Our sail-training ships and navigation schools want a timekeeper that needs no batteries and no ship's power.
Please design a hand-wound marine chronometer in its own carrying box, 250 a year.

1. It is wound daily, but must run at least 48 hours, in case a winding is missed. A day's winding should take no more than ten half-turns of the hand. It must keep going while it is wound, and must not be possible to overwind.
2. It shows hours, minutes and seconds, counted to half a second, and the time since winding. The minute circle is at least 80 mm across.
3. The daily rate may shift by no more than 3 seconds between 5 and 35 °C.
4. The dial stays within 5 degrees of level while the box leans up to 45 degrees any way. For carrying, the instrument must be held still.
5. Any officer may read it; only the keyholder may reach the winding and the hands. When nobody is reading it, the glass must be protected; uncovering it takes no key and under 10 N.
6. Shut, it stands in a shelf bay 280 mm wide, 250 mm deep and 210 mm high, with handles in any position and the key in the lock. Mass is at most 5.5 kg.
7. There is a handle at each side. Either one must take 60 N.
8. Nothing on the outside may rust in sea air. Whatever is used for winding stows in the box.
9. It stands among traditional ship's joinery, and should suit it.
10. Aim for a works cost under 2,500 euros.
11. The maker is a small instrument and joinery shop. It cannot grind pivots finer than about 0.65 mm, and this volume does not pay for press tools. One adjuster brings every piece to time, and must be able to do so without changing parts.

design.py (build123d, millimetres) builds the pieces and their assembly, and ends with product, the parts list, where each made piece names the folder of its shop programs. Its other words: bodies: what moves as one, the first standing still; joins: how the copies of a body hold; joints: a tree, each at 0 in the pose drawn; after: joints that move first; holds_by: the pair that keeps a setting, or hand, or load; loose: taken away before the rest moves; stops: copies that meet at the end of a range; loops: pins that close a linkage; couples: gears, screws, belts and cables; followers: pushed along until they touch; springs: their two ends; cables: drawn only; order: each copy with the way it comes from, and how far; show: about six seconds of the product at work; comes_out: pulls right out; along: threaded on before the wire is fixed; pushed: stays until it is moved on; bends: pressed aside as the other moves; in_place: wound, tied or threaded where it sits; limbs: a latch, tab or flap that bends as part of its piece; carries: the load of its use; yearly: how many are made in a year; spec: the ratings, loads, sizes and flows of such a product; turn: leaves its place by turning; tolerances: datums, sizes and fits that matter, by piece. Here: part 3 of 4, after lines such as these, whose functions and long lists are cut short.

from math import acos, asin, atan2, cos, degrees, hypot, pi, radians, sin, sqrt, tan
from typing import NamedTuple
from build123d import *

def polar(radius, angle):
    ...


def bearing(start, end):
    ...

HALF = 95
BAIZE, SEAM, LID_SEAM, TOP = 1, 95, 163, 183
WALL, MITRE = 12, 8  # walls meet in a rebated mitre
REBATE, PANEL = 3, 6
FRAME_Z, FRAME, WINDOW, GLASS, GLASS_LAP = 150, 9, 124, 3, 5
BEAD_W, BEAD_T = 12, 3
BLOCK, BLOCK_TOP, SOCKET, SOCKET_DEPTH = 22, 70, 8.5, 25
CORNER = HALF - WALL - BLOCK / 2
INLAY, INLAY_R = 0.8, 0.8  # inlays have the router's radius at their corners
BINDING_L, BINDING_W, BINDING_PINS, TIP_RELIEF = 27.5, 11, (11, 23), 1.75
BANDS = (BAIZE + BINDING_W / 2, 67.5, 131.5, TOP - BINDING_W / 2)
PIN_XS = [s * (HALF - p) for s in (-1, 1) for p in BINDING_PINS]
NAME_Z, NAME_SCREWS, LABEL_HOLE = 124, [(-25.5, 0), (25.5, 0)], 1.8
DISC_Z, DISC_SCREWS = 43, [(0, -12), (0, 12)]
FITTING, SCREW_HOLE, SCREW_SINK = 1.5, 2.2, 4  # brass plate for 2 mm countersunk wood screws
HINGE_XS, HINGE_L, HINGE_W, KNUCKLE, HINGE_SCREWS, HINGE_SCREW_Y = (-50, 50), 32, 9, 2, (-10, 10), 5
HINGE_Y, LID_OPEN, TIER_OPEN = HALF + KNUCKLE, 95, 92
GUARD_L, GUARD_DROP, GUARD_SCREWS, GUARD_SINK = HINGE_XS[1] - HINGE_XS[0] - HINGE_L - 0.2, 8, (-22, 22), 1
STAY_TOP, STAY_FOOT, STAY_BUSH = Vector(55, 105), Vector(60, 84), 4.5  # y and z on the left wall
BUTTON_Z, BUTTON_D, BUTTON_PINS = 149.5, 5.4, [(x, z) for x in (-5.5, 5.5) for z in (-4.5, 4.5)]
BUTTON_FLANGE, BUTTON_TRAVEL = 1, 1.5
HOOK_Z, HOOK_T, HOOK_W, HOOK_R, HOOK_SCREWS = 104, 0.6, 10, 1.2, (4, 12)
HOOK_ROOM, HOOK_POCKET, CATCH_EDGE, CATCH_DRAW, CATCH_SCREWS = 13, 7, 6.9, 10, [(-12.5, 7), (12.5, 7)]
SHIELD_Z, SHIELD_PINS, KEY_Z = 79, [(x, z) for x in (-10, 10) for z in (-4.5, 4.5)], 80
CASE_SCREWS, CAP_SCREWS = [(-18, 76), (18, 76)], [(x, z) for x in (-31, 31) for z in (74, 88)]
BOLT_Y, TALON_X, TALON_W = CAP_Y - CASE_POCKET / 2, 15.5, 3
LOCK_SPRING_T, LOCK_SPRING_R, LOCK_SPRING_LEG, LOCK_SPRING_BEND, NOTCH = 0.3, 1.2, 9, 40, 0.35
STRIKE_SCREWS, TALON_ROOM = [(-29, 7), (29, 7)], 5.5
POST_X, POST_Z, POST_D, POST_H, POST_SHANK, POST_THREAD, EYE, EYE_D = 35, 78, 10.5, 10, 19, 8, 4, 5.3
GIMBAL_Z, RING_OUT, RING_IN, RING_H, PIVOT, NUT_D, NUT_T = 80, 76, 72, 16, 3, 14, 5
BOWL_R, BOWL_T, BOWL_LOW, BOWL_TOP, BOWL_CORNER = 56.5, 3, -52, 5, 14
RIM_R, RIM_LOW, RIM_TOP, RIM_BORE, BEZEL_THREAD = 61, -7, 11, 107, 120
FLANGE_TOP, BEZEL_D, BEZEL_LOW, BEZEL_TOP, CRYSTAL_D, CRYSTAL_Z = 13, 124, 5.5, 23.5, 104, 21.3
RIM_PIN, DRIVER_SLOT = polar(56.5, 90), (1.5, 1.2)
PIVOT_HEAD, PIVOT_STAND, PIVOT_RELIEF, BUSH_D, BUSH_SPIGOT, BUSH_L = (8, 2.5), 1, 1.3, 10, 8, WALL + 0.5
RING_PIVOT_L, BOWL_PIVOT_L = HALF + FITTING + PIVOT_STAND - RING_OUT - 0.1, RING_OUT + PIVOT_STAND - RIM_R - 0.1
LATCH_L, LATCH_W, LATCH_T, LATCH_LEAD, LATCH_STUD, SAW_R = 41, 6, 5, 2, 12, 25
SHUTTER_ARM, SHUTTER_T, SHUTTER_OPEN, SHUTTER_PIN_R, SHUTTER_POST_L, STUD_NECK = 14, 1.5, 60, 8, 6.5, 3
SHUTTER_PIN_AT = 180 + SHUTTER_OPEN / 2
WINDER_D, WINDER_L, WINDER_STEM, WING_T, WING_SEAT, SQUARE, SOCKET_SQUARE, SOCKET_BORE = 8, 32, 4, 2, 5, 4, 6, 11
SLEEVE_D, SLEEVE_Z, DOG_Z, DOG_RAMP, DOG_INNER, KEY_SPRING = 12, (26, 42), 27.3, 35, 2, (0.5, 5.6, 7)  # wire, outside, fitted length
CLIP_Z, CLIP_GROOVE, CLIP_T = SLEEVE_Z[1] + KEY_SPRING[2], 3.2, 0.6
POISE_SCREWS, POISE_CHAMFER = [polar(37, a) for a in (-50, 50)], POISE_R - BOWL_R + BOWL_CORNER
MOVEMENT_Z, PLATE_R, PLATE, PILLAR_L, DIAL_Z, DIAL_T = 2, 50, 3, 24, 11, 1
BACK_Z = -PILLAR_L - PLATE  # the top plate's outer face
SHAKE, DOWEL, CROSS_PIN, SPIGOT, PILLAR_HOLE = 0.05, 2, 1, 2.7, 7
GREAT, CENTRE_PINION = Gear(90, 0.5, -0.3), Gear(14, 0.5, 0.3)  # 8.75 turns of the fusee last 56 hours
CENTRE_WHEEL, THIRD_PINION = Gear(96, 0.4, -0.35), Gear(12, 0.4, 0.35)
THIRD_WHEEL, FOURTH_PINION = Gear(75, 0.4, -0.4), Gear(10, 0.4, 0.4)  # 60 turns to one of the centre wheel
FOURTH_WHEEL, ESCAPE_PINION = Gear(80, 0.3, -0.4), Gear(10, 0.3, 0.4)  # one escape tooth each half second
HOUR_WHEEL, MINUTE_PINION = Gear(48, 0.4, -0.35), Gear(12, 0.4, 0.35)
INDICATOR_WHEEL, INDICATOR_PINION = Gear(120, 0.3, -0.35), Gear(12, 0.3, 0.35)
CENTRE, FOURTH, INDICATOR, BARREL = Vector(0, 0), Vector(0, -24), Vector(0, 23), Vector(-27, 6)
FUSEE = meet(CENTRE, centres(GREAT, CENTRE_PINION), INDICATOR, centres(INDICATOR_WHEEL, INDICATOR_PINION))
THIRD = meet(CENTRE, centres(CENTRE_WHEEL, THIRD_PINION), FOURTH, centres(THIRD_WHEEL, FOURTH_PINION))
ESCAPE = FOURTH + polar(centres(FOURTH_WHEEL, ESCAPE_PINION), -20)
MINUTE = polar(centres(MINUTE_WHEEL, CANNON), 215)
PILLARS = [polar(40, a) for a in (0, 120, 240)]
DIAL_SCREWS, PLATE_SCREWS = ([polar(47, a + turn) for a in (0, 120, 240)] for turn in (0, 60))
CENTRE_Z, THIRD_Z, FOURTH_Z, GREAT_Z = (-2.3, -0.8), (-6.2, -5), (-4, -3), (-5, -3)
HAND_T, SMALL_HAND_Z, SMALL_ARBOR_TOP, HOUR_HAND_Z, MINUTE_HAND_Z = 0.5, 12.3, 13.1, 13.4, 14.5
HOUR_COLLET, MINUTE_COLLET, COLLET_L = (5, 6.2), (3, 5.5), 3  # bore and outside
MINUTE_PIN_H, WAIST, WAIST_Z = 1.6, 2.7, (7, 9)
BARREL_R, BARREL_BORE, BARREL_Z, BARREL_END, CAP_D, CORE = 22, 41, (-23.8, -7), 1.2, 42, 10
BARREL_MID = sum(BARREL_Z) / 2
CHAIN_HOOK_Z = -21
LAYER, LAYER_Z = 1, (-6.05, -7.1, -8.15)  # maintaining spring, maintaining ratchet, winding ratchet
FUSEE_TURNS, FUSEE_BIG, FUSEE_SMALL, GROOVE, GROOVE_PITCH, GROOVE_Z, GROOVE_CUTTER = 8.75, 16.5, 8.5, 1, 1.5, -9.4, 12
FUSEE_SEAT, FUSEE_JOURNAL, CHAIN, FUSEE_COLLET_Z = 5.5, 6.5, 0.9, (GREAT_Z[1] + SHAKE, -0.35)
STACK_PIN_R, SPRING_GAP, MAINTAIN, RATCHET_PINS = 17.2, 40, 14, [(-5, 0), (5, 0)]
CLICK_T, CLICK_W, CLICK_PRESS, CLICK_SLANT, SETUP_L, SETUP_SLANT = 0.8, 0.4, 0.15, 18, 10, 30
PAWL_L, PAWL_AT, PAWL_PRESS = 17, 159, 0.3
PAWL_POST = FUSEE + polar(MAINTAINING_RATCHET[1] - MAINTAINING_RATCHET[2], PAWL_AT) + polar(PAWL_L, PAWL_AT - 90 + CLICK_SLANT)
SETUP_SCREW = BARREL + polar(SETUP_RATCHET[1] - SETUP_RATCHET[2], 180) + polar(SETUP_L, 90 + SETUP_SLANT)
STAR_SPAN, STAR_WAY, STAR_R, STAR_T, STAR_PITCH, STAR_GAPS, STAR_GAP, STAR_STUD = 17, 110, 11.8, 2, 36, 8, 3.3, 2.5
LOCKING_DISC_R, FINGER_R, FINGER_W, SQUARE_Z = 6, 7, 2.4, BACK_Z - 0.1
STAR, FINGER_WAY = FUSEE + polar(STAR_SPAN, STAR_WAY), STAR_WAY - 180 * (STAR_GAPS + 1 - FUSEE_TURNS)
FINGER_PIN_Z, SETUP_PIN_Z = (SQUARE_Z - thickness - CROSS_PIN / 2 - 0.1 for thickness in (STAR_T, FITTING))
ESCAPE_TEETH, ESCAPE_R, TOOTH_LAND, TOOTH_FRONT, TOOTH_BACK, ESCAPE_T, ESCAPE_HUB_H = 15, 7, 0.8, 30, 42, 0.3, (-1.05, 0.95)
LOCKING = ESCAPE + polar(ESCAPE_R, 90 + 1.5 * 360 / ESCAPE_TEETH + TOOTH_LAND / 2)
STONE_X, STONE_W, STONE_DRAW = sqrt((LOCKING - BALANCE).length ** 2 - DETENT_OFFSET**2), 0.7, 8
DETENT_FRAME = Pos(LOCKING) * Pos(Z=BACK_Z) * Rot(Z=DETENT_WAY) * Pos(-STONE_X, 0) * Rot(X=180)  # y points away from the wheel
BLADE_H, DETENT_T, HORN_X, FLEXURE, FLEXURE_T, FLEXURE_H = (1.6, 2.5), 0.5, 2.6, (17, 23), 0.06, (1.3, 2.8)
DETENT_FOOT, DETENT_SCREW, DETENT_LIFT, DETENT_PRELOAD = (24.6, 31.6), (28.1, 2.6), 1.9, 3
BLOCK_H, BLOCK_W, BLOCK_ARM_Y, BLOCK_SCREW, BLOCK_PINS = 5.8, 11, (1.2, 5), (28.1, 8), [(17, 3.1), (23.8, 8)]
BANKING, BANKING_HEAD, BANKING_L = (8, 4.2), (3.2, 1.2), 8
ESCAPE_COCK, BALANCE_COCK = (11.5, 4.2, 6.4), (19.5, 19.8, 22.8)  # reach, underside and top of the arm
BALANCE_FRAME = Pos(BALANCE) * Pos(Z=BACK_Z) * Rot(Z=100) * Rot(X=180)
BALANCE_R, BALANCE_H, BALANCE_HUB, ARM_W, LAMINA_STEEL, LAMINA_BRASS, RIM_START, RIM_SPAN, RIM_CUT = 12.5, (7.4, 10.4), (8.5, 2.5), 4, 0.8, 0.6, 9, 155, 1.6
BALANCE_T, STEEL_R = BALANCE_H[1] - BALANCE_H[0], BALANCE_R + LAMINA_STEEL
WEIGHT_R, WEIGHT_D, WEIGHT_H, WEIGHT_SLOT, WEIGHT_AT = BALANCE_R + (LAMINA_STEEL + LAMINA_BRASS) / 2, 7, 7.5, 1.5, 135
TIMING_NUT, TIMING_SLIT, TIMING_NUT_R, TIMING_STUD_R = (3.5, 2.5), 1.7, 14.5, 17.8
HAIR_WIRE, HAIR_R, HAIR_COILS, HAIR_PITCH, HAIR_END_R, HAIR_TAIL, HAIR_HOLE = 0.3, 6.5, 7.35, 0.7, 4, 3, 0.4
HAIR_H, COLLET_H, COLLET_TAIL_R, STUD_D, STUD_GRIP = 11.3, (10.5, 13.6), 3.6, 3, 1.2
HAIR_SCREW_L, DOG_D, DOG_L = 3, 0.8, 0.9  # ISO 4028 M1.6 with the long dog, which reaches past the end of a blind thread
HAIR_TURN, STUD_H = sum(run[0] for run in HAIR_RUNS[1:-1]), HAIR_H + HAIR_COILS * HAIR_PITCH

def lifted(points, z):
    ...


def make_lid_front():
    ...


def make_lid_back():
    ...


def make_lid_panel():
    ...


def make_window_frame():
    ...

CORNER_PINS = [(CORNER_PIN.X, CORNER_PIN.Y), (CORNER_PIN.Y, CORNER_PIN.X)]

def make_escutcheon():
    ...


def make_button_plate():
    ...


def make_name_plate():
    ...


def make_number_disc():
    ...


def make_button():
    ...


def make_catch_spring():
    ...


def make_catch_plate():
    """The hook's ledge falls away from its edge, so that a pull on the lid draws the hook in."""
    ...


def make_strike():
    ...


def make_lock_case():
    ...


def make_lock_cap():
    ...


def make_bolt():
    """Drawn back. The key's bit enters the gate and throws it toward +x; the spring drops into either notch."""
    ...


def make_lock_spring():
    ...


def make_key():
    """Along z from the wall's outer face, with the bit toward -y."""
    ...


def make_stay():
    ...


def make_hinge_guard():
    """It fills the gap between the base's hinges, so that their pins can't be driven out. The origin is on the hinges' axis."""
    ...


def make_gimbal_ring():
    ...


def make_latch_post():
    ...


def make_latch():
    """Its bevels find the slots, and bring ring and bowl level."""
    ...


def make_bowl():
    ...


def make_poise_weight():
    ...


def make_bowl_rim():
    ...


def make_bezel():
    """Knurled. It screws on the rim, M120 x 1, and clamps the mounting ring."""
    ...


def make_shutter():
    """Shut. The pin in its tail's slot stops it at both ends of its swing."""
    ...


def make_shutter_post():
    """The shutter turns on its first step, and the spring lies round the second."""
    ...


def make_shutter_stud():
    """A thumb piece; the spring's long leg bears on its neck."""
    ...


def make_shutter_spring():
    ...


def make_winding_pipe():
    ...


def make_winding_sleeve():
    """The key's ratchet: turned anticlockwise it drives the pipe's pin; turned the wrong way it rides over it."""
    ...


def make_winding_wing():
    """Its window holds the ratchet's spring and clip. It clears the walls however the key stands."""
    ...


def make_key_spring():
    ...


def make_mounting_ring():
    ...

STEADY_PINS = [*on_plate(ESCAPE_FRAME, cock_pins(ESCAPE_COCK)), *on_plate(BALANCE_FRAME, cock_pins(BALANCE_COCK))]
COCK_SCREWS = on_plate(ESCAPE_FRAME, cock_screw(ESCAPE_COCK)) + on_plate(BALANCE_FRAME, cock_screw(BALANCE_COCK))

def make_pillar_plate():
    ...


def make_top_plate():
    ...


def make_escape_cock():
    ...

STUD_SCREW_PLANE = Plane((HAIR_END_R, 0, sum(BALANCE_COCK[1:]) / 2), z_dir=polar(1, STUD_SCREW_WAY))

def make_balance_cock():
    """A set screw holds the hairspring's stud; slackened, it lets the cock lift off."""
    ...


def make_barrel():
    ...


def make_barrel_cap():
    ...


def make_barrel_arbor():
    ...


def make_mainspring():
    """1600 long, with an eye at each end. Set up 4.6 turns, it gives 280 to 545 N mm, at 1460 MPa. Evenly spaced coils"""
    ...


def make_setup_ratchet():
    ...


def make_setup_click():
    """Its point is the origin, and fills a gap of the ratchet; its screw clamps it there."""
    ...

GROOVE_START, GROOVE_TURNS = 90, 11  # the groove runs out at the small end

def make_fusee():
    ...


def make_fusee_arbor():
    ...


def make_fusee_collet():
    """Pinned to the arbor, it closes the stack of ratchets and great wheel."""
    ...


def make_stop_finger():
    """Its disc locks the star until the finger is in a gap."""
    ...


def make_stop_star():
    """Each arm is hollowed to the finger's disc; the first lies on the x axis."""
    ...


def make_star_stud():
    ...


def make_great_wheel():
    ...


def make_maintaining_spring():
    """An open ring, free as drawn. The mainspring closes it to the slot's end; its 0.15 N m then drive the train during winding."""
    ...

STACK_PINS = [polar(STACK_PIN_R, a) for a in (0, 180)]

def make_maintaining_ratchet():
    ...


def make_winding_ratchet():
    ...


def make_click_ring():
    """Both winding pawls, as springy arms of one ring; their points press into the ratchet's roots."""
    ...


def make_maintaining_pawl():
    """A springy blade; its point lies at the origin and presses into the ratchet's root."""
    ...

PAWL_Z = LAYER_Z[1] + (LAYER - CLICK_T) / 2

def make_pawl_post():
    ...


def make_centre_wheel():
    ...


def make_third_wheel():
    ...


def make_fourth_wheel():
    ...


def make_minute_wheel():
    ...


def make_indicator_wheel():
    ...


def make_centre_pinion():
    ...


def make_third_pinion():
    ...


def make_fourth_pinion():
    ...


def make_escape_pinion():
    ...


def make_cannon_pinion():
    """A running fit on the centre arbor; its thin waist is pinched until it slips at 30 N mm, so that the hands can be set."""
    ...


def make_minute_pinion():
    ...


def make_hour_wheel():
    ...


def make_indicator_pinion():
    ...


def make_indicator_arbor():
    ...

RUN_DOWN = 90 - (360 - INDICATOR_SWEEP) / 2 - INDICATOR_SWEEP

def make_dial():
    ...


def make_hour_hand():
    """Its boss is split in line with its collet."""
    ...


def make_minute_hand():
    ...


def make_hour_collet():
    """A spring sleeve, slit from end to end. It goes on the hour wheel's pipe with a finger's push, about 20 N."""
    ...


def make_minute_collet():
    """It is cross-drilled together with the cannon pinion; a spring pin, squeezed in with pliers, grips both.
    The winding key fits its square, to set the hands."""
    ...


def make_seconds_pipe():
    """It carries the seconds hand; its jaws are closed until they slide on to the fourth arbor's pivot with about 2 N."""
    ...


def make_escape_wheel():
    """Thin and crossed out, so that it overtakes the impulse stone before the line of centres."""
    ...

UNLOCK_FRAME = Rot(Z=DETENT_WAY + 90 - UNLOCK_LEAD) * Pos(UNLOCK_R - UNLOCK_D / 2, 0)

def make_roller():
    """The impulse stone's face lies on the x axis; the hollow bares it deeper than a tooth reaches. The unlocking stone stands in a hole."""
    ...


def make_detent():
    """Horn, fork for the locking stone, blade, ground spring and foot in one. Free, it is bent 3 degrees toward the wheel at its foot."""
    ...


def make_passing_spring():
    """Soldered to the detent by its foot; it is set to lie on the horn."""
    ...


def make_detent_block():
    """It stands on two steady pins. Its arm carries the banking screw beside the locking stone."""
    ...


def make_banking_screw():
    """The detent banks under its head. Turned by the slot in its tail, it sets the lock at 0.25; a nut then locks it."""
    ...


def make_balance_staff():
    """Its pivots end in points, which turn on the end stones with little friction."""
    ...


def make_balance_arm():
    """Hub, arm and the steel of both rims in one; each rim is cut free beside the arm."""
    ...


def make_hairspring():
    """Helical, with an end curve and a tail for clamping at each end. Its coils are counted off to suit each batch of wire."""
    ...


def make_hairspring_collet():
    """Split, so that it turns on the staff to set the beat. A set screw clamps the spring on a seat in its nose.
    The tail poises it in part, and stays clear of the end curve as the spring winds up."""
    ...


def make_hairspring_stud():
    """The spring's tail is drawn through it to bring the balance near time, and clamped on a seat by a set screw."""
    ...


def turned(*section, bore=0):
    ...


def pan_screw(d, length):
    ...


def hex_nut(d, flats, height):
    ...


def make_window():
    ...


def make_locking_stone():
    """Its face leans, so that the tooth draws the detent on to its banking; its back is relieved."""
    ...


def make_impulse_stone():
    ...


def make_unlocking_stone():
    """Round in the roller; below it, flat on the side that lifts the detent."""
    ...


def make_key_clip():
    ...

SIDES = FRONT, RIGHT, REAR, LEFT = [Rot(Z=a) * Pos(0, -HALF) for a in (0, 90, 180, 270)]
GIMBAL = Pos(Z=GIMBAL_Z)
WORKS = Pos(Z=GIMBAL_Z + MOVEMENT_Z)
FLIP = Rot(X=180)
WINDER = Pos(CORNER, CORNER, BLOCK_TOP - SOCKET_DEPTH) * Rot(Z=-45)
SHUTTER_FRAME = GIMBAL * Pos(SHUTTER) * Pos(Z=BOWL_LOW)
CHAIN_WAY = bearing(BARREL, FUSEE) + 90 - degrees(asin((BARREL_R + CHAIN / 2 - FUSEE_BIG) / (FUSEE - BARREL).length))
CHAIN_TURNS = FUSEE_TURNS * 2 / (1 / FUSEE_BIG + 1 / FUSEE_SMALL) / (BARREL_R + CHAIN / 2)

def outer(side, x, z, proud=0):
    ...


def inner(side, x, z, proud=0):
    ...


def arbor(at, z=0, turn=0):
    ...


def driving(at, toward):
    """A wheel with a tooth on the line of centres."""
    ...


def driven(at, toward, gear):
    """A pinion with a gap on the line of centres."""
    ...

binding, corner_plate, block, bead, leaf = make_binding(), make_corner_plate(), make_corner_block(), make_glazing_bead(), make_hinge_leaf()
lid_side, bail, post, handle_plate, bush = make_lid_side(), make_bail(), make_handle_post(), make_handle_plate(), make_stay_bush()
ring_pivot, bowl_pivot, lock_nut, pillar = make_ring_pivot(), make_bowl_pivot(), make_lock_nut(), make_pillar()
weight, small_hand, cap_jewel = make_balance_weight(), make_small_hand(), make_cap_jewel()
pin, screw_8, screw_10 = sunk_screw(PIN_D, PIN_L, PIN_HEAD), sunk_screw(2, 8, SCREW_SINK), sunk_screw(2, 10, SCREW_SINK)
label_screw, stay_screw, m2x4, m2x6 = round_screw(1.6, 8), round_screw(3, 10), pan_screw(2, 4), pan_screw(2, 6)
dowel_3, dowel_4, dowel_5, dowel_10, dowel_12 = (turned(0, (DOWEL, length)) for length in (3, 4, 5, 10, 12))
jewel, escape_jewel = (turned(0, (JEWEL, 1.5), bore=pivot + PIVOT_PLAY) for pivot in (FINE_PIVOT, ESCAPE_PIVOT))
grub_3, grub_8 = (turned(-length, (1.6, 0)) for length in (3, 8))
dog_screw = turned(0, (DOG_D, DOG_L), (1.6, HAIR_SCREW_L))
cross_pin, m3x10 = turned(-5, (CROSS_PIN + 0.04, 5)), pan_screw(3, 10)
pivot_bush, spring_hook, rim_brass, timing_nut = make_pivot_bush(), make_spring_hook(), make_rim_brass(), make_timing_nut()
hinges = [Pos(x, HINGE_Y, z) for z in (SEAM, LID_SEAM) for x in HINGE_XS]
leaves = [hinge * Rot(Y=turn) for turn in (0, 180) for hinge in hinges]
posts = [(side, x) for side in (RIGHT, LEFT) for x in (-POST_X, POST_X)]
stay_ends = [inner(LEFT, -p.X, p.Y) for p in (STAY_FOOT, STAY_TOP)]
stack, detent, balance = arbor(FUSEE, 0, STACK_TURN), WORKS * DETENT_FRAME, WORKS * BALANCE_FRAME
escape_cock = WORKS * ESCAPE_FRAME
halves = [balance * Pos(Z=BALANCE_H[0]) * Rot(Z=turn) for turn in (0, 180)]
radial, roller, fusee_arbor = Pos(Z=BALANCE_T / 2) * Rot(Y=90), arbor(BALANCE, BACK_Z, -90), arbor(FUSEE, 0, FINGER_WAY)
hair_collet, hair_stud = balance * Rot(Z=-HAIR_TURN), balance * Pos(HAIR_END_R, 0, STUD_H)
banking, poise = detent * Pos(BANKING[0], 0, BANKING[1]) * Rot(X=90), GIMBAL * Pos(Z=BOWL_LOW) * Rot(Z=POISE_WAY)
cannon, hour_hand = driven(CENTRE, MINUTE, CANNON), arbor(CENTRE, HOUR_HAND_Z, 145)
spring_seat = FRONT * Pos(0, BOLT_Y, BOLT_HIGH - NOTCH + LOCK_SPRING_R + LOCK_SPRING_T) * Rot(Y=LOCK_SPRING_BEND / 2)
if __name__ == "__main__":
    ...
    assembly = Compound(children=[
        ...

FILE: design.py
        Pos(Z=FRAME_Z) * make_window_frame(),  # Window frame-1
        Pos(Z=FRAME_Z + FRAME - GLASS) * make_window(),  # Window-1
        *[side * Pos(0, HALF - (WINDOW + BEAD_W) / 2, FRAME_Z + FRAME + BEAD_T / 2) * bead for side in SIDES],  # Glazing bead
        FRONT * make_lid_front(),  # Lid front-1
        *[side * lid_side for side in (RIGHT, LEFT)],  # Lid side
        REAR * make_lid_back(),  # Lid back-1
        Pos(Z=TOP - PANEL) * make_lid_panel(),  # Lid panel-1
        *[side * Pos(-HALF, 0, TOP) * corner_plate for side in SIDES],  # Corner plate
        *[side * Pos(x - HALF, y, TOP) * pin for side in SIDES for x, y in CORNER_PINS],  # Corner pin

        *[side * Pos(HALF - BINDING_L, 0, z) * Rot(X=-90) * binding for z in BANDS for side in SIDES],  # Binding
        *[outer(side, x, z) * pin for z in BANDS for side in SIDES for x in PIN_XS],  # Binding pin
        outer(FRONT, 0, SHIELD_Z) * make_escutcheon(),  # Escutcheon-1
        outer(FRONT, 0, BUTTON_Z) * make_button_plate(),  # Button plate-1
        *[outer(FRONT, *p) * pin for p in lifted(SHIELD_PINS, SHIELD_Z) + lifted(BUTTON_PINS, BUTTON_Z)],  # Plate pin
        outer(FRONT, 0, DISC_Z) * make_number_disc(),  # Number disc-1
        outer(FRONT, 0, NAME_Z) * make_name_plate(),  # Name plate-1
        *[outer(FRONT, *p, INLAY) * label_screw for p in lifted(DISC_SCREWS, DISC_Z) + lifted(NAME_SCREWS, NAME_Z)],  # Label screw
        outer(FRONT, 0, BUTTON_Z) * make_button(),  # Button-1
        outer(FRONT, 0, HOOK_Z, -WALL - HOOK_T) * Rot(Z=90) * make_catch_spring(),  # Catch spring-1
        *[inner(FRONT, 0, HOOK_Z + z, HOOK_T) * label_screw for z in HOOK_SCREWS],  # Catch spring screw
        FRONT * Pos(Z=LID_SEAM) * make_catch_plate(),  # Catch plate-1
        *[FRONT * Pos(x, y, LID_SEAM) * FLIP * screw_10 for x, y in CATCH_SCREWS],  # Catch plate screw
        FRONT * Pos(Z=SEAM) * make_strike(),  # Strike-1
        *[FRONT * Pos(x, y, SEAM) * FLIP * screw_10 for x, y in STRIKE_SCREWS],  # Strike screw
        inner(FRONT, 0, 0, -FITTING) * make_lock_case(),  # Lock case-1
        inner(FRONT, 0, 0, -FITTING) * make_lock_cap(),  # Lock cap-1
        outer(FRONT, 0, 0, -BOLT_Y) * make_bolt(),  # Bolt-1
        spring_seat * Pos(-LOCK_SPRING_LEG, 0, -LOCK_SPRING_R - LOCK_SPRING_T) * make_lock_spring(),  # Lock spring-1
        *[inner(FRONT, *p) * m2x4 for p in CASE_SCREWS],  # Lock cap screw
        *[inner(FRONT, *p) * screw_8 for p in CAP_SCREWS],  # Lock screw
        outer(FRONT, 0, KEY_Z) * make_key(),  # Key-1
        *[place * leaf for place in leaves],  # Hinge leaf
        *[place * Pos(x, -KNUCKLE - HINGE_SCREW_Y) * screw_10 for place in leaves for x in HINGE_SCREWS],  # Hinge screw
        *[hinge * Rot(Y=turn) * turned(-HINGE_L / 2, (2.12, 4 - HINGE_L / 2), (2, HINGE_L / 2)) for hinge, turn in zip(hinges, (90, -90, 90, 90))],  # Hinge pin
        Pos(0, HINGE_Y, SEAM) * make_hinge_guard(),  # Hinge guard-1

        *[inner(REAR, x, SEAM - GUARD_DROP / 2, -GUARD_SINK) * pan_screw(2, 14) for x in GUARD_SCREWS],  # Guard screw
        stay_ends[1] * Pos(Z=0.3) * Rot(Z=bearing(STAY_TOP, STAY_FOOT)) * make_stay(),  # Stay-1
        *[place * bush for place in stay_ends],  # Stay bush
        *[place * Pos(Z=FITTING + 1.2) * stay_screw for place in stay_ends],  # Stay screw
        *[outer(side, 0, POST_Z) * handle_plate for side in (RIGHT, LEFT)],  # Handle plate
        *[side * Pos(0, -FITTING - EYE, POST_Z) * Rot(Z=-90) * bail for side in (RIGHT, LEFT)],  # Bail
        *[outer(side, x, POST_Z, FITTING) * Rot(Z=180 * (x > 0)) * post for side, x in posts],  # Handle post
        *[inner(side, x, POST_Z) * turned(0, (9, 0.8), bore=4.3) for side, x in posts],  # Post washer
        *[inner(side, x, POST_Z, 0.8) * hex_nut(4, 7, 3.2) for side, x in posts],  # Post nut
        GIMBAL * make_gimbal_ring(),  # Gimbal ring-1
        *[outer(side, 0, GIMBAL_Z) * pivot_bush for side in (RIGHT, LEFT)],  # Pivot bush
        *[outer(side, 0, GIMBAL_Z, FITTING + PIVOT_STAND) * ring_pivot for side in (RIGHT, LEFT)],  # Ring pivot
        *[outer(side, 0, GIMBAL_Z, RING_OUT + PIVOT_STAND - HALF) * bowl_pivot for side in (FRONT, REAR)],  # Bowl pivot

        *[inner(side, 0, GIMBAL_Z, BUSH_L - WALL) * lock_nut for side in (RIGHT, LEFT)],  # Lock nut
        *[inner(side, 0, GIMBAL_Z, HALF - WALL - sqrt(RING_IN**2 - NUT_D**2 / 4)) * lock_nut for side in (FRONT, REAR)],  # Lock nut
        Pos(CORNER, -CORNER, BLOCK_TOP) * make_latch_post(),  # Latch post-1
        Pos(CORNER, -CORNER, GIMBAL_Z) * Rot(Z=135) * make_latch(),  # Latch-1
        Pos(CORNER, -CORNER, GIMBAL_Z + LATCH_T / 2) * turned(0, (8, 5.2), (16, 9.2), bore=4),  # Thumb nut-1
        WINDER * make_winding_pipe(),  # Winding pipe-1
        WINDER * Pos(-SLEEVE_D / 2, 0, DOG_Z) * Rot(Y=90) * dowel_12,  # Winding pin-1
        WINDER * make_winding_sleeve(),  # Winding sleeve-1
        WINDER * Pos(Z=SLEEVE_Z[1] - WING_SEAT) * Rot(X=90) * make_winding_wing(),  # Winding wing-1
        WINDER * Pos(Z=SLEEVE_Z[1]) * make_key_spring(),  # Key spring-1
        WINDER * Pos(Z=CLIP_Z) * Rot(Z=90) * make_key_clip(),  # Key clip-1
        GIMBAL * make_bowl(),  # Bowl-1
        GIMBAL * make_bowl_rim(),  # Bowl rim-1
        poise * Pos(Z=BOWL_T) * make_poise_weight(),  # Poise weight-1
        *[poise * Pos(p) * FLIP * m3x10 for p in POISE_SCREWS],  # Poise screw
        GIMBAL * Pos(RIM_PIN) * Pos(Z=RIM_TOP - 3.1) * dowel_5,  # Rim pin-1
        GIMBAL * make_bezel(),  # Bezel-1
        GIMBAL * turned(CRYSTAL_Z, (CRYSTAL_D, CRYSTAL_Z + 2)),  # Crystal-1
        SHUTTER_FRAME * make_shutter(),  # Shutter-1
        SHUTTER_FRAME * Pos(SHUTTER_ARM, 0) * make_shutter_stud(),  # Shutter stud-1
        SHUTTER_FRAME * make_shutter_post(),  # Shutter post-1
        SHUTTER_FRAME * make_shutter_spring(),  # Shutter spring-1
        SHUTTER_FRAME * Pos(polar(SHUTTER_PIN_R, SHUTTER_PIN_AT)) * Pos(Z=BOWL_T) * FLIP * dowel_10,  # Shutter pin-1
        SHUTTER_FRAME * Pos(Z=-SHUTTER_POST_L) * FLIP * pan_screw(3, 14),  # Shutter screw-1
        SHUTTER_FRAME * Pos(Z=BOWL_T) * hex_nut(3, 5.5, 4),  # Shutter nut-1
        WORKS * make_mounting_ring(),  # Mounting ring-1
        WORKS * make_pillar_plate(),  # Pillar plate-1
        WORKS * Pos(Z=BACK_Z) * make_top_plate(),  # Top plate-1
        *[arbor(p) * FLIP * m2x6 for p in PLATE_SCREWS],  # Plate screw
        *[arbor(p) * pillar for p in PILLARS],  # Pillar
        *[arbor(p, z) * Rot(X=turn) * pan_screw(2.5, 5) for z, turn in ((PLATE, 0), (BACK_Z, 180)) for p in PILLARS],  # Pillar screw
        *[arbor(p) * jewel for p in (THIRD, FOURTH)],  # Jewel
        *[arbor(p, -PILLAR_L) * FLIP * jewel for p in (THIRD, FOURTH)],  # Jewel
        *[place * escape_jewel for place in (arbor(ESCAPE), escape_cock * Pos(Z=ESCAPE_COCK[1]))],  # Escape jewel
        *[balance * place * cap_jewel for place in (FLIP, Pos(Z=BALANCE_COCK[1]))],  # Cap jewel
        arbor(BARREL) * make_barrel(),  # Barrel-1
        arbor(BARREL, BARREL_Z[1]) * make_barrel_cap(),  # Barrel cap-1
        arbor(BARREL) * make_barrel_arbor(),  # Barrel arbor-1
        arbor(BARREL, BARREL_MID) * make_mainspring(),  # Mainspring-1
        *[arbor(BARREL + (d / 2, 0), BARREL_MID) * Rot(Y=turn) * spring_hook for d, turn in ((BARREL_BORE, -90), (CORE, 90))],  # Spring hook
        arbor(BARREL, SQUARE_Z) * make_setup_ratchet(),  # Set-up ratchet-1
        arbor(BARREL, SETUP_PIN_Z) * Rot(Y=90) * cross_pin,  # Cross pin-1
        arbor(SETUP_SCREW, BACK_Z, 90 + SETUP_SLANT) * Pos(-SETUP_L, 0) * make_setup_click(),  # Set-up click-1
        arbor(SETUP_SCREW, BACK_Z - FITTING) * FLIP * m2x4,  # Click screw-1
        arbor(FUSEE, 0, CHAIN_WAY - GROOVE_START) * make_fusee(),  # Fusee-1
        fusee_arbor * make_fusee_arbor(),  # Fusee arbor-1
        fusee_arbor * make_fusee_collet(),  # Fusee collet-1
        fusee_arbor * Pos(Z=SQUARE_Z) * make_stop_finger(),  # Stop finger-1
        *[fusee_arbor * Pos(Z=z) * Rot(Y=90) * cross_pin for z in (FINGER_PIN_Z, sum(FUSEE_COLLET_Z) / 2)],  # Cross pin
        arbor(STAR, BACK_Z, STAR_WAY + 180) * make_stop_star(),  # Stop star-1
        arbor(STAR, BACK_Z) * make_star_stud(),  # Star stud-1
        arbor(FUSEE, LAYER_Z[2], CHAIN_WAY - GROOVE_START) * make_winding_ratchet(),  # Winding ratchet-1
        *[arbor(FUSEE, LAYER_Z[2] + LAYER - 5, CHAIN_WAY - GROOVE_START) * Pos(*p) * dowel_5 for p in RATCHET_PINS],  # Ratchet pin
        stack * make_great_wheel(),  # Great wheel-1
        stack * Pos(Z=LAYER_Z[0]) * make_maintaining_spring(),  # Maintaining spring-1
        stack * Pos(Z=LAYER_Z[1]) * make_maintaining_ratchet(),  # Maintaining ratchet-1
        stack * Pos(Z=LAYER_Z[1] - CLICK_T) * make_click_ring(),  # Click ring-1
        stack * Pos(STACK_PINS[0]) * Pos(Z=GREAT_Z[1] - 5) * dowel_5,  # Driving pin-1
        stack * Pos(polar(STACK_PIN_R, SPRING_GAP)) * Pos(Z=GREAT_Z[1] - 3) * dowel_3,  # Stack pin-1
        stack * Pos(STACK_PINS[1]) * Pos(Z=LAYER_Z[2] + 0.05) * dowel_3,  # Stack pin-2
        arbor(PAWL_POST) * make_pawl_post(),  # Pawl post-1
        arbor(PAWL_POST, PAWL_Z, PAWL_AT - 90 + CLICK_SLANT) * Pos(-PAWL_L, 0) * make_maintaining_pawl(),  # Maintaining pawl-1
        arbor(PAWL_POST, PAWL_Z) * FLIP * pan_screw(2, 10),  # Pawl screw-1
        driven(CENTRE, FUSEE, CENTRE_PINION) * make_centre_pinion(),  # Centre pinion-1
        driving(CENTRE, THIRD) * make_centre_wheel(),  # Centre wheel-1
        driven(THIRD, CENTRE, THIRD_PINION) * make_third_pinion(),  # Third pinion-1
        driving(THIRD, FOURTH) * make_third_wheel(),  # Third wheel-1
        driven(FOURTH, THIRD, FOURTH_PINION) * make_fourth_pinion(),  # Fourth pinion-1
        driving(FOURTH, ESCAPE) * make_fourth_wheel(),  # Fourth wheel-1
        driven(ESCAPE, FOURTH, ESCAPE_PINION) * make_escape_pinion(),  # Escape pinion-1
        arbor(ESCAPE, BACK_Z - ESCAPE_HUB_H[1], bearing(ESCAPE, LOCKING)) * make_escape_wheel(),  # Escape wheel-1
        escape_cock * make_escape_cock(),  # Escape cock-1
        balance * make_balance_cock(),  # Balance cock-1
        *[arbor(p, BACK_Z - PLATE) * FLIP * m2x6 for p in COCK_SCREWS],  # Cock screw
        *[arbor(p, BACK_Z - 2) * dowel_5 for p in STEADY_PINS],  # Steady pin
        *[detent * Pos(*p, -PLATE) * dowel_4 for p in BLOCK_PINS],  # Block pin
        detent * make_detent_block(),  # Detent block-1
        detent * Rot(X=90) * make_detent(),  # Detent-1
        detent * Rot(X=90) * Pos(Z=DETENT_T / 2) * make_passing_spring(),  # Passing spring-1
        detent * Pos(STONE_X, 0) * make_locking_stone(),  # Locking stone-1
        banking * Pos(Z=DETENT_T / 2) * make_banking_screw(),  # Banking screw-1
        banking * Pos(Z=-BLOCK_ARM_Y[1]) * FLIP * hex_nut(1.6, 3.2, 1.3),  # Banking nut-1
        detent * Rot(X=90) * Pos(*DETENT_SCREW, DETENT_T / 2) * m2x4,  # Detent screw-1
        detent * Pos(*BLOCK_SCREW, PLATE) * m2x6,  # Block screw-1
        balance * make_balance_staff(),  # Balance staff-1
        roller * make_roller(),  # Roller-1
        roller * make_impulse_stone(),  # Impulse stone-1
        roller * UNLOCK_FRAME * make_unlocking_stone(),  # Unlocking stone-1
        halves[0] * make_balance_arm(),  # Balance arm-1
        *[half * Rot(Z=RIM_START) * rim_brass for half in halves],  # Rim brass
        *[half * Rot(Z=WEIGHT_AT) * Pos(WEIGHT_R, 0) * weight for half in halves],  # Balance weight
        *[half * Rot(Z=WEIGHT_AT) * radial * Pos(Z=STEEL_R + LAMINA_BRASS + 3) * grub_3 for half in halves],  # Weight screw
        *[half * radial * Pos(Z=TIMING_STUD_R) * grub_8 for half in halves],  # Timing stud
        *[half * radial * Pos(Z=TIMING_NUT_R) * timing_nut for half in halves],  # Timing nut
        hair_collet * Pos(Z=HAIR_H) * make_hairspring(),  # Hairspring-1
        hair_collet * make_hairspring_collet(),  # Hairspring collet-1
        hair_stud * make_hairspring_stud(),  # Hairspring stud-1
        *[place * Pos(Z=HAIR_WIRE / 2) * dog_screw for place in (hair_collet * Pos(HAIR_END_R, 0, HAIR_H), hair_stud)],  # Hairspring screw
        balance * STUD_SCREW_PLANE.location * Pos(Z=(STUD_D - 0.03) / 2 + 3) * grub_3,  # Stud screw-1
        cannon * make_cannon_pinion(),  # Cannon pinion-1
        arbor(MINUTE) * dowel_10,  # Minute stud-1

        driving(MINUTE, CENTRE) * make_minute_wheel(),  # Minute wheel-1
        driven(MINUTE, CENTRE, MINUTE_PINION) * make_minute_pinion(),  # Minute pinion-1
        driving(CENTRE, MINUTE) * make_hour_wheel(),  # Hour wheel-1
        driven(FUSEE, INDICATOR, INDICATOR_PINION) * make_indicator_pinion(),  # Indicator pinion-1
        driving(INDICATOR, FUSEE) * make_indicator_wheel(),  # Indicator wheel-1
        arbor(INDICATOR) * make_indicator_arbor(),  # Indicator arbor-1
        arbor(CENTRE, DIAL_Z + DIAL_T) * make_dial(),  # Dial-1
        *[arbor(p, DIAL_Z + DIAL_T) * m2x6 for p in DIAL_SCREWS],  # Dial screw
        hour_hand * make_hour_hand(),  # Hour hand-1
        arbor(CENTRE, MINUTE_HAND_Z, 30) * make_minute_hand(),  # Minute hand-1
        hour_hand * Pos(Z=HAND_T - COLLET_L) * make_hour_collet(),  # Hour collet-1
        cannon * Pos(Z=MINUTE_HAND_Z) * make_minute_collet(),  # Minute collet-1

        cannon * Pos(Z=MINUTE_HAND_Z + MINUTE_PIN_H) * Rot(Y=90) * turned(-SQUARE / 2, (CROSS_PIN + 0.04, SQUARE / 2)),  # Minute pin-1
        arbor(FOURTH, SMALL_HAND_Z + HAND_T) * FLIP * make_seconds_pipe(),  # Seconds pipe-1
        *[arbor(p, SMALL_HAND_Z, turn) * small_hand for p, turn in ((FOURTH, 90), (INDICATOR, RUN_DOWN))],  # Small hand
    ])


# ---- The product
def copies(name, *numbers):
    return [f"{name}-{n}" for n in numbers]


def each(name, count):
    return copies(name, *range(1, count + 1))


def one(*names):
    return [f"{name}-1" for name in names]


def made(material, finish, *names, **words):
    return {name: {"folder": name.lower().replace(" ", "_").replace("-", ""), "material": material, "finish": finish, **words} for name in names}


def bought(what, *names, **words):
    return {name: {"bought": what, **words} for name in names}


def thread(male, d, pitch, start, end):
    return {"male": male, "d": d, "pitch": pitch, "from": list(start), "to": list(end)}


def along_z(male, d, pitch, start, end, points=((0, 0),)):
    return [thread(male, d, pitch, (*tuple(p)[:2], start), (*tuple(p)[:2], end)) for p in points]


def spot(place):
    return list(place.position)


def put(names, way=None, travel=60, lift=0):
    """One step of assembly; with a lift, it is let down into the box and then moved along its way."""
    step = {"put": names.split(", ") if isinstance(names, str) else names}
    if lift:
        return {**step, "path": [list(Vector(way) * travel), [0, 0, lift]]}
    return {**step, "from": list(way), "travel": travel} if way else step


def way_in(frame, *way):
    """A direction in a piece's place, as the product sees it."""
    return list((frame * Pos(*way)).position - frame.position)


def shoulders(datum, other):
    """Two faces that set an end play."""
    return {"datums": [list(datum)], "features": [{"at": list(other), "place": 0.03}]}


def group(name, *steps):
    return {"group": name, "steps": list(steps)}


def joined(kind, first, *others):
    return [[first, other, kind] for other in others]


def turning(name, at, on="bowl", **words):
    return {"name": name, "type": "hinge", "on": on, "moves": name, "at": spot(arbor(at)), "axis": [0, 0, 1], **words}


def geared(follows, drive, follower, driver, names):
    return {"follows": follows, "drive": drive, "ratio": -driver.teeth / follower.teeth, "between": one(*names)}


ABOVE, BELOW, AHEAD, BEHIND, EAST, WEST = (0, 0, 1), (0, 0, -1), (0, -1, 0), (0, 1, 0), (1, 0, 0), (-1, 0, 0)
OUTWARD = AHEAD, EAST, BEHIND, WEST
BASE_WALLS = one("Base front", "Base right", "Base back", "Base left")
MIDDLE_WALLS = one("Middle front", "Middle right", "Middle back", "Middle left")
LID_WALLS = ["Lid front-1", "Lid side-1", "Lid back-1", "Lid side-2"]
BOUND = BASE_WALLS, BASE_WALLS, MIDDLE_WALLS, LID_WALLS  # the walls under each band
DETENT_ON_WORKS, BALANCE_ON_WORKS = WORKS * DETENT_FRAME, WORKS * BALANCE_FRAME
COLLET_ON_WORKS = BALANCE_ON_WORKS * Rot(Z=-HAIR_TURN)
BRASS, RUBY = "brass", {"material": "ruby", "finish": "#a01030 plastic"}


def band_pins(band, side):
    return copies("Binding pin", *range(16 * band + 4 * side + 1, 16 * band + 4 * side + 5))


def band_parts(band):
    return [name for side in range(4) for name in (f"Binding-{4 * band + side + 1}", *band_pins(band, side))]


def glue_up(walls, *bands):
    """Sides first, then front and back, then the bindings and their pins."""
    return [*(put([walls[k]], OUTWARD[k]) for k in (1, 3, 0, 2)),
            *(put([f"Binding-{4 * b + k + 1}" for b in bands], Vector(OUTWARD[k]) + OUTWARD[k - 3], 45) for k in range(4)),
            *(put([name for b in bands for name in band_pins(b, k)], OUTWARD[k], 20) for k in range(4))]


def leaf_parts(*numbers):
    return copies("Hinge leaf", *numbers), copies("Hinge screw", *(2 * n - k for n in numbers for k in (1, 0)))


def fit_leaves(way, *numbers):
    return [put(names, way, 25) for names in leaf_parts(*numbers)]


def hang_handle(n, way):
    posts, inward = copies("Handle post", 2 * n - 1, 2 * n), -Vector(way)
    return [group(f"handle {n}", put([f"Bail-{n}"]), put(posts[:1], AHEAD if n == 1 else BEHIND, 20), put(posts[1:], BEHIND if n == 1 else AHEAD, 20)),
            put([f"@handle {n}"], way, 40),
            *(put(copies(name, 2 * n - 1, 2 * n), inward, 7, 60) for name in ("Post washer", "Post nut"))]


def chain_run():
    """Run down: all the chain lies on the barrel, and its end is hooked to the fusee's large end."""
    steps, wrap, points = round(8 * CHAIN_TURNS), 360 * int(CHAIN_TURNS) + (-90 - CHAIN_WAY) % 360, []
    for k in range(steps + 1):
        angle = -90 - wrap * k / steps
        at = arbor(BARREL + polar(BARREL_R + CHAIN / 2, angle), CHAIN_HOOK_Z + (GROOVE_Z - CHAIN_HOOK_Z) * k / steps)
        points.append(["barrel", spot(at), list(polar(1, angle - 90))])
    return [*points, ["fusee", spot(arbor(FUSEE + polar(FUSEE_BIG, CHAIN_WAY), GROOVE_Z)), list(polar(1, CHAIN_WAY - 90))]]


def beat():
    """One full swing. Going back, the unlocking stone only bends the passing spring; coming forward, it lifts the detent."""
    moves = ({"balance": 200}, 0.1), ({"balance": 26}, 0.1), ({"balance": 13, "detent": DETENT_LIFT}, 0.03), ({"balance": 5, "detent": 0}, 0.03), \
        ({"balance": -200}, 0.12), ({"balance": 0}, 0.12)
    return [{"move": move, "seconds": seconds} for move, seconds in moves]


product = {
    "name": "Marine chronometer in a three-tier box",
    "yearly": 250,
    "pieces": {
        **made("mahogany", "mahogany", "Base front", "Base right", "Base back", "Base left", "Middle front", "Middle right", "Middle back",
               "Middle left", "Lid front", "Lid side", "Lid back", "Glazing bead", "Corner block"),
        **made("plywood", "mahogany", "Window frame", "Floor", "Lid panel"),
        **made("felt", "dark green felt", "Baize"),
        **made("brass C260", BRASS, "Binding", "Corner plate", "Escutcheon", "Button plate", "Catch plate", "Strike", "Lock cap", "Stay", "Handle plate",
               "Latch", "Bowl", "Shutter", "Winding wing", "Great wheel", "Centre wheel", "Third wheel", "Fourth wheel", "Minute wheel",
               "Indicator wheel", "Escape wheel", "Pillar plate", "Top plate", "Rim brass", "Poise weight"),
        **made("brass C260", "#3b3f38 paint", "Name plate"),
        **made("brass C260", "#dcc79a paint", "Number disc"),
        **made("brass C260", "silver", "Dial"),
        **made("brass C360", BRASS, "Button", "Stay bush", "Winding pipe", "Winding sleeve", "Barrel", "Barrel cap", "Fusee", "Fusee collet",
               "Pawl post", "Escape cock", "Balance cock", "Balance weight", "Hour wheel", "Lock case", "Handle post", "Latch post",
               "Pillar", "Mounting ring", "Detent block", "Minute collet", "Seconds pipe", "Shutter post", "Shutter stud",
               "Hairspring collet", "Hairspring stud", "Hinge guard"),
        **made("brass C360", BRASS, "Ring pivot", threads=along_z(True, 5, 0.8, -PIVOT_RELIEF, -RING_PIVOT_L)),
        **made("brass C360", BRASS, "Pivot bush", threads=along_z(False, 5, 0.8, -BUSH_L, FITTING)),
        **made("brass C360", BRASS, "Timing nut", threads=along_z(False, 1.6, 0.35, 0, TIMING_NUT[1])),
        **made("steel C45", "steel", "Banking screw", threads=along_z(True, 1.6, 0.35, -1, -BANKING_L)),
        **made("brass C360", BRASS, "Bowl pivot", threads=along_z(True, 5, 0.8, -PIVOT_RELIEF, -BOWL_PIVOT_L)),
        **made("brass C360", BRASS, "Lock nut", threads=along_z(False, 5, 0.8, 0, NUT_T)),
        **made("brass C360", BRASS, "Gimbal ring", threads=[thread(False, 5, 0.8, (0, s * RING_OUT, 0), (0, s * RING_IN, 0)) for s in (-1, 1)]),
        **made("brass C360", BRASS, "Bowl rim", threads=along_z(True, BEZEL_THREAD, 1, RIM_TOP, BOWL_TOP + 2)),
        **made("brass C360", BRASS, "Bezel", threads=along_z(False, BEZEL_THREAD, 1, BEZEL_LOW, RIM_TOP + 0.4)),
        **made("brass CC754S", BRASS, "Bail"),
        **made("stainless steel 316", "stainless steel", "Key", "Bolt"),
        **made("phosphor bronze", "phosphor bronze", "Catch spring", "Passing spring", "Hour collet", flexible=True),
        **made("spring steel", "steel", "Lock spring", "Click ring", "Maintaining pawl", "Hairspring", flexible=True),
        **made("stainless spring steel 301", "stainless steel", "Shutter spring", flexible=True),
        **made("stainless steel 304", "stainless steel", "Key spring"),
        **made("spring steel", "steel", "Maintaining spring", "Maintaining ratchet", "Winding ratchet", "Set-up click", "Detent"),
        **made("spring steel", "blackened steel", "Small hand"),
        **made("brass C260", "gold", "Hour hand", "Minute hand"),
        **made("tool steel O1", "steel", "Centre pinion", "Third pinion", "Fourth pinion", "Escape pinion", "Balance staff"),
        **made("steel C45", "steel", "Barrel arbor", "Fusee arbor", "Cannon pinion", "Minute pinion", "Indicator pinion", "Indicator arbor",
               "Set-up ratchet", "Stop finger", "Stop star", "Star stud", "Spring hook", "Roller"),
        **made("stainless steel 420", "stainless steel", "Balance arm"),
        **bought("brass countersunk nail 1.2 x 6", "Binding pin", "Corner pin", "Plate pin", material="brass", finish=BRASS),
        **bought("round-head brass wood screw 1.6 x 8", "Label screw", "Catch spring screw", material="brass", finish=BRASS,
                 threads=along_z(True, 1.6, -0.7, -0.8, -8)),
        **bought("round-head brass wood screw 3 x 10", "Stay screw", material="brass", finish=BRASS, threads=along_z(True, 3, -1.35, -2.7, -10)),
        **bought("WOOD 2x10", "Hinge screw", "Catch plate screw", "Strike screw", finish=BRASS),
        **bought("WOOD 2x8", "Lock screw", finish=BRASS),
        **bought("leaf of a loose-pin brass stop hinge, 32 mm, 95 degrees", "Hinge leaf", material="brass", finish=BRASS),
        **bought("loose pin with a knurled neck, 2 x 32", "Hinge pin", material="stainless steel 316", finish="stainless steel"),
        **bought("glass pane 134 x 134 x 3", "Window", material="glass", finish="clear"),
        **bought("flat clock glass 104 x 2", "Crystal", material="glass", finish="clear"),
        **bought("ruby hole jewel 3 x 1.5, bore 1", "Jewel", grams=0.04, **RUBY),
        **bought("ruby hole jewel 3 x 1.5, bore 0.7", "Escape jewel", grams=0.04, **RUBY),
        **bought("ruby hole jewel with end stone 3 x 2, bore 0.7", "Cap jewel", grams=0.05, **RUBY),
        **bought("polished ruby locking stone 0.7 x 0.5 x 2.1", "Locking stone", grams=0.002, **RUBY),
        **bought("polished ruby impulse stone 1.7 x 0.5 x 1", "Impulse stone", grams=0.003, **RUBY),
        **bought("polished ruby D pin 0.8 x 2.2", "Unlocking stone", grams=0.003, **RUBY),
        **bought("hole-end clock mainspring 14 x 0.4 x 1600", "Mainspring", material="spring steel", finish="steel", flexible=True),
        **bought("slotted spring pin ISO 8752 1 x 10", "Cross pin", material="spring steel", finish="blackened steel", grams=0.04),
        **bought("slotted spring pin ISO 8752 1 x 4", "Minute pin", material="spring steel", finish="blackened steel", grams=0.02),
        **bought("ISO7089 M4", "Post washer", finish=BRASS),
        **bought("ISO4032 M4", "Post nut", finish=BRASS),
        **bought("DIN466 M4", "Thumb nut", finish=BRASS),
        **bought("DIN6799 3.2", "Key clip"),
        **bought("ISO4032 M1.6", "Banking nut"),
        **bought("ISO10511 M3", "Shutter nut"),
        **bought("ISO7045 M3x10", "Poise screw"),
        **bought("ISO7045 M3x14", "Shutter screw"),
        **bought("ISO7045 M2.5x5", "Pillar screw"),
        **bought("ISO7045 M2x4", "Lock cap screw", "Click screw", "Detent screw"),
        **bought("ISO7045 M2x6", "Plate screw", "Cock screw", "Block screw", "Dial screw"),
        **bought("ISO7045 M2x10", "Pawl screw"),
        **bought("ISO7045 M2x14", "Guard screw", finish=BRASS),
        **bought("ISO2338 2x3", "Stack pin"),
        **bought("ISO2338 2x4", "Block pin"),
        **bought("ISO2338 2x5", "Rim pin", "Ratchet pin", "Driving pin", "Steady pin"),
        **bought("ISO2338 2x10", "Minute stud", "Shutter pin"),
        **bought("ISO2338 2x12", "Winding pin"),
        **bought("dog-point set screw ISO 4028 M1.6 x 3", "Hairspring screw", material="steel", finish="blackened steel",
                 threads=along_z(True, 1.6, 0.35, DOG_L, HAIR_SCREW_L)),
        **bought("ISO4026 M1.6x3", "Weight screw", "Stud screw"),
        **bought("ISO4026 M1.6x8", "Timing stud"),
    },
    "bodies": {
        "base": BASE_WALLS,
        "tier": [*MIDDLE_WALLS, *one("Window frame", "Window", "Button plate", "Name plate", "Catch spring", "Strike"), *each("Glazing bead", 4),
                 *band_parts(2), *copies("Plate pin", 5, 6, 7, 8), *copies("Label screw", 3, 4), *each("Catch spring screw", 2),
                 *each("Strike screw", 2), *sum(leaf_parts(3, 4, 5, 6), []), *copies("Hinge pin", 2, 3, 4), "Stay bush-2", "Stay screw-2"],
        "lid": [*LID_WALLS, *one("Lid panel", "Catch plate"), *band_parts(3), *each("Catch plate screw", 2), *sum(leaf_parts(7, 8), []),
                *each("Corner plate", 4), *each("Corner pin", 8)],
        "stay": one("Stay"), "button": one("Button"), "key": one("Key"), "bolt": one("Bolt"),
        "right handle": ["Bail-1"], "left handle": ["Bail-2"], "latch": one("Latch"), "thumb nut": one("Thumb nut"),
        "winding key": one("Winding pipe", "Winding pin", "Key spring", "Key clip"), "key head": one("Winding sleeve", "Winding wing"),
        "shutter": one("Shutter", "Shutter stud"),
        "ring": ["Gimbal ring-1", *each("Bowl pivot", 2), *copies("Lock nut", 3, 4)],
        "bowl": [*one("Bowl", "Bowl rim", "Poise weight", "Rim pin", "Shutter post", "Shutter spring", "Shutter pin", "Shutter screw", "Shutter nut",
                      "Mounting ring", "Pillar plate", "Top plate", "Barrel arbor", "Mainspring", "Set-up ratchet", "Cross pin", "Set-up click",
                      "Click screw", "Pawl post", "Maintaining pawl", "Pawl screw", "Escape cock", "Balance cock", "Detent block", "Detent",
                      "Passing spring", "Locking stone", "Banking screw", "Banking nut", "Detent screw", "Block screw", "Hairspring",
                      "Hairspring stud", "Stud screw", "Minute stud", "Dial", "Star stud"), "Spring hook-2", "Hairspring screw-2",
                 *each("Plate screw", 3), *each("Pillar", 3), *each("Pillar screw", 6), *each("Jewel", 4), *each("Escape jewel", 2),
                 *each("Cap jewel", 2), *each("Cock screw", 2), *each("Steady pin", 4), *each("Block pin", 2), *each("Dial screw", 3),
                 *each("Poise screw", 2)],
        "bezel": one("Bezel", "Crystal"),
        "barrel": one("Barrel", "Barrel cap", "Spring hook"),
        "fusee": [*one("Fusee", "Fusee arbor", "Winding ratchet", "Indicator pinion", "Stop finger", "Fusee collet"), *each("Ratchet pin", 2),
                  *copies("Cross pin", 2, 3)],
        "star": one("Stop star"),
        "maintaining": [*one("Maintaining ratchet", "Click ring", "Driving pin"), "Stack pin-2"],
        "great": one("Great wheel", "Maintaining spring", "Stack pin"),
        "centre": one("Centre pinion", "Centre wheel", "Cannon pinion", "Minute hand", "Minute collet", "Minute pin"),
        "third": one("Third pinion", "Third wheel"),
        "fourth": one("Fourth pinion", "Fourth wheel", "Seconds pipe", "Small hand"),
        "escape": one("Escape pinion", "Escape wheel"),
        "balance": [*one("Balance staff", "Roller", "Impulse stone", "Unlocking stone", "Balance arm", "Hairspring collet", "Hairspring screw"),
                    *(copy for name in ("Rim brass", "Balance weight", "Weight screw", "Timing stud", "Timing nut") for copy in each(name, 2))],
        "minute": one("Minute wheel", "Minute pinion"),
        "hour": one("Hour wheel", "Hour hand", "Hour collet"),
        "indicator": [*one("Indicator wheel", "Indicator arbor"), "Small hand-2"],
    },
    "joins": [
        *([walls[k], walls[k - 1], "glue"] for walls in BOUND[1:] for k in range(4)),
        *([f"Binding-{4 * b + k + 1}", walls[k - side], "glue"] for b, walls in enumerate(BOUND) for k in range(4) for side in (0, 3)),
        *joined("glue", "Floor-1", *BASE_WALLS, "Baize-1", *each("Corner block", 2)),
        *joined("glue", "Window frame-1", *MIDDLE_WALLS, "Window-1", *each("Glazing bead", 4)),
        *joined("glue", "Lid panel-1", *LID_WALLS, *each("Corner plate", 4)),
        *([pin, walls[k], "press"] for b, walls in enumerate(BOUND) for k in range(4) for pin in band_pins(b, k)),
        *([f"Corner pin-{2 * k + n + 1}", LID_WALLS[k - n], "press"] for k in range(4) for n in (0, 1)),
        *joined("press", "Base front-1", *each("Plate pin", 4)), *joined("press", "Middle front-1", *copies("Plate pin", 5, 6, 7, 8)),
        *joined("glue", "Base right-1", *each("Corner block", 2)),
        *joined("glue", "Corner block-1", "Base front-1", "Latch post-1"),
        ["Corner block-2", "Base back-1", "glue"], ["Escutcheon-1", "Base front-1", "glue"], ["Button plate-1", "Middle front-1", "glue"],
        *([f"Hinge pin-{n}", f"Hinge leaf-{k}", "press"] for n, k in ((1, 1), (2, 6), (3, 3), (4, 4))),
        *([*one(a, b), "solder"] for a, b in (("Winding wing", "Winding sleeve"), ("Bowl", "Bowl rim"), ("Hour hand", "Hour collet"),
                                              ("Minute hand", "Minute collet"), ("Passing spring", "Detent"))),
        *([f"Pivot bush-{n}", f"Handle plate-{n}", "solder"] for n in (1, 2)), ["Crystal-1", "Bezel-1", "glue"],
        *joined("glue", "Roller-1", *one("Impulse stone", "Unlocking stone")), ["Locking stone-1", "Detent-1", "glue"],  # set in shellac
        *joined("press", "Pillar plate-1", *each("Jewel", 2), "Escape jewel-1", "Minute stud-1"),
        *joined("press", "Top plate-1", *copies("Jewel", 3, 4), "Cap jewel-1", *each("Steady pin", 4), *each("Block pin", 2)),
        ["Escape jewel-2", "Escape cock-1", "press"], ["Cap jewel-2", "Balance cock-1", "press"],
        *joined("press", "Fusee-1", "Fusee arbor-1", *each("Ratchet pin", 2)),
        *joined("press", "Fusee arbor-1", "Indicator pinion-1", *copies("Cross pin", 2, 3)),
        *joined("press", "Barrel arbor-1", "Cross pin-1", "Spring hook-2"),
        *joined("press", "Maintaining ratchet-1", "Driving pin-1", "Stack pin-2"),
        *joined("braze", "Balance arm-1", *each("Rim brass", 2)),
        *joined("glue", "Balance arm-1", *each("Timing stud", 2)),  # thread lock
        *([f"Timing nut-{n}", f"Timing stud-{n}", "crimp"] for n in (1, 2)),
        *([*one(a, b), "press"] for a, b in (
            ("Barrel cap", "Barrel"), ("Spring hook", "Barrel"), ("Stack pin", "Great wheel"), ("Star stud", "Top plate"), ("Rim pin", "Bowl rim"),
            ("Centre wheel", "Centre pinion"), ("Third wheel", "Third pinion"), ("Fourth wheel", "Fourth pinion"), ("Escape wheel", "Escape pinion"),
            ("Roller", "Balance staff"), ("Balance arm", "Balance staff"), ("Hairspring collet", "Balance staff"), ("Minute wheel", "Minute pinion"),
            ("Indicator wheel", "Indicator arbor"), ("Minute pin", "Cannon pinion"), ("Minute pin", "Minute collet"),
            ("Seconds pipe", "Fourth pinion"), ("Small hand", "Seconds pipe"), ("Shutter stud", "Shutter"), ("Shutter pin", "Bowl"),
            ("Winding pin", "Winding pipe"))),
        ["Small hand-2", "Indicator arbor-1", "press"],
        ["Hour collet-1", "Hour wheel-1", "clamp"],  # the slit collet's jaws spring open over the pipe, and grip it with about 50 N mm
        ["Cannon pinion-1", "Centre pinion-1", "crimp"],
    ],
    "joints": [
        {"name": "tier", "type": "hinge", "on": "base", "moves": "tier", "at": [0, HINGE_Y, SEAM], "axis": WEST, "range": [0, TIER_OPEN],
         "holds_by": "hand"},
        {"name": "stay", "type": "hinge", "on": "tier", "moves": "stay", "at": [WALL + 1 - HALF, STAY_TOP.X, STAY_TOP.Y], "axis": EAST},
        {"name": "button", "type": "slide", "on": "tier", "moves": "button", "at": [0, -HALF, BUTTON_Z], "axis": BEHIND, "range": [0, BUTTON_TRAVEL]},
        {"name": "lid", "type": "hinge", "on": "tier", "moves": "lid", "at": [0, HINGE_Y, LID_SEAM], "axis": WEST, "range": [0, LID_OPEN],
         "after": {"button": BUTTON_TRAVEL}, "holds_by": one("Catch spring", "Catch plate")},
        {"name": "key", "type": "turn-slide", "on": "base", "moves": "key", "at": [0, -HALF, KEY_Z], "axis": AHEAD,
         "range": {"slide": [0, 15], "turn": [-360, 0]}, "comes_out": True, "holds_by": "hand"},
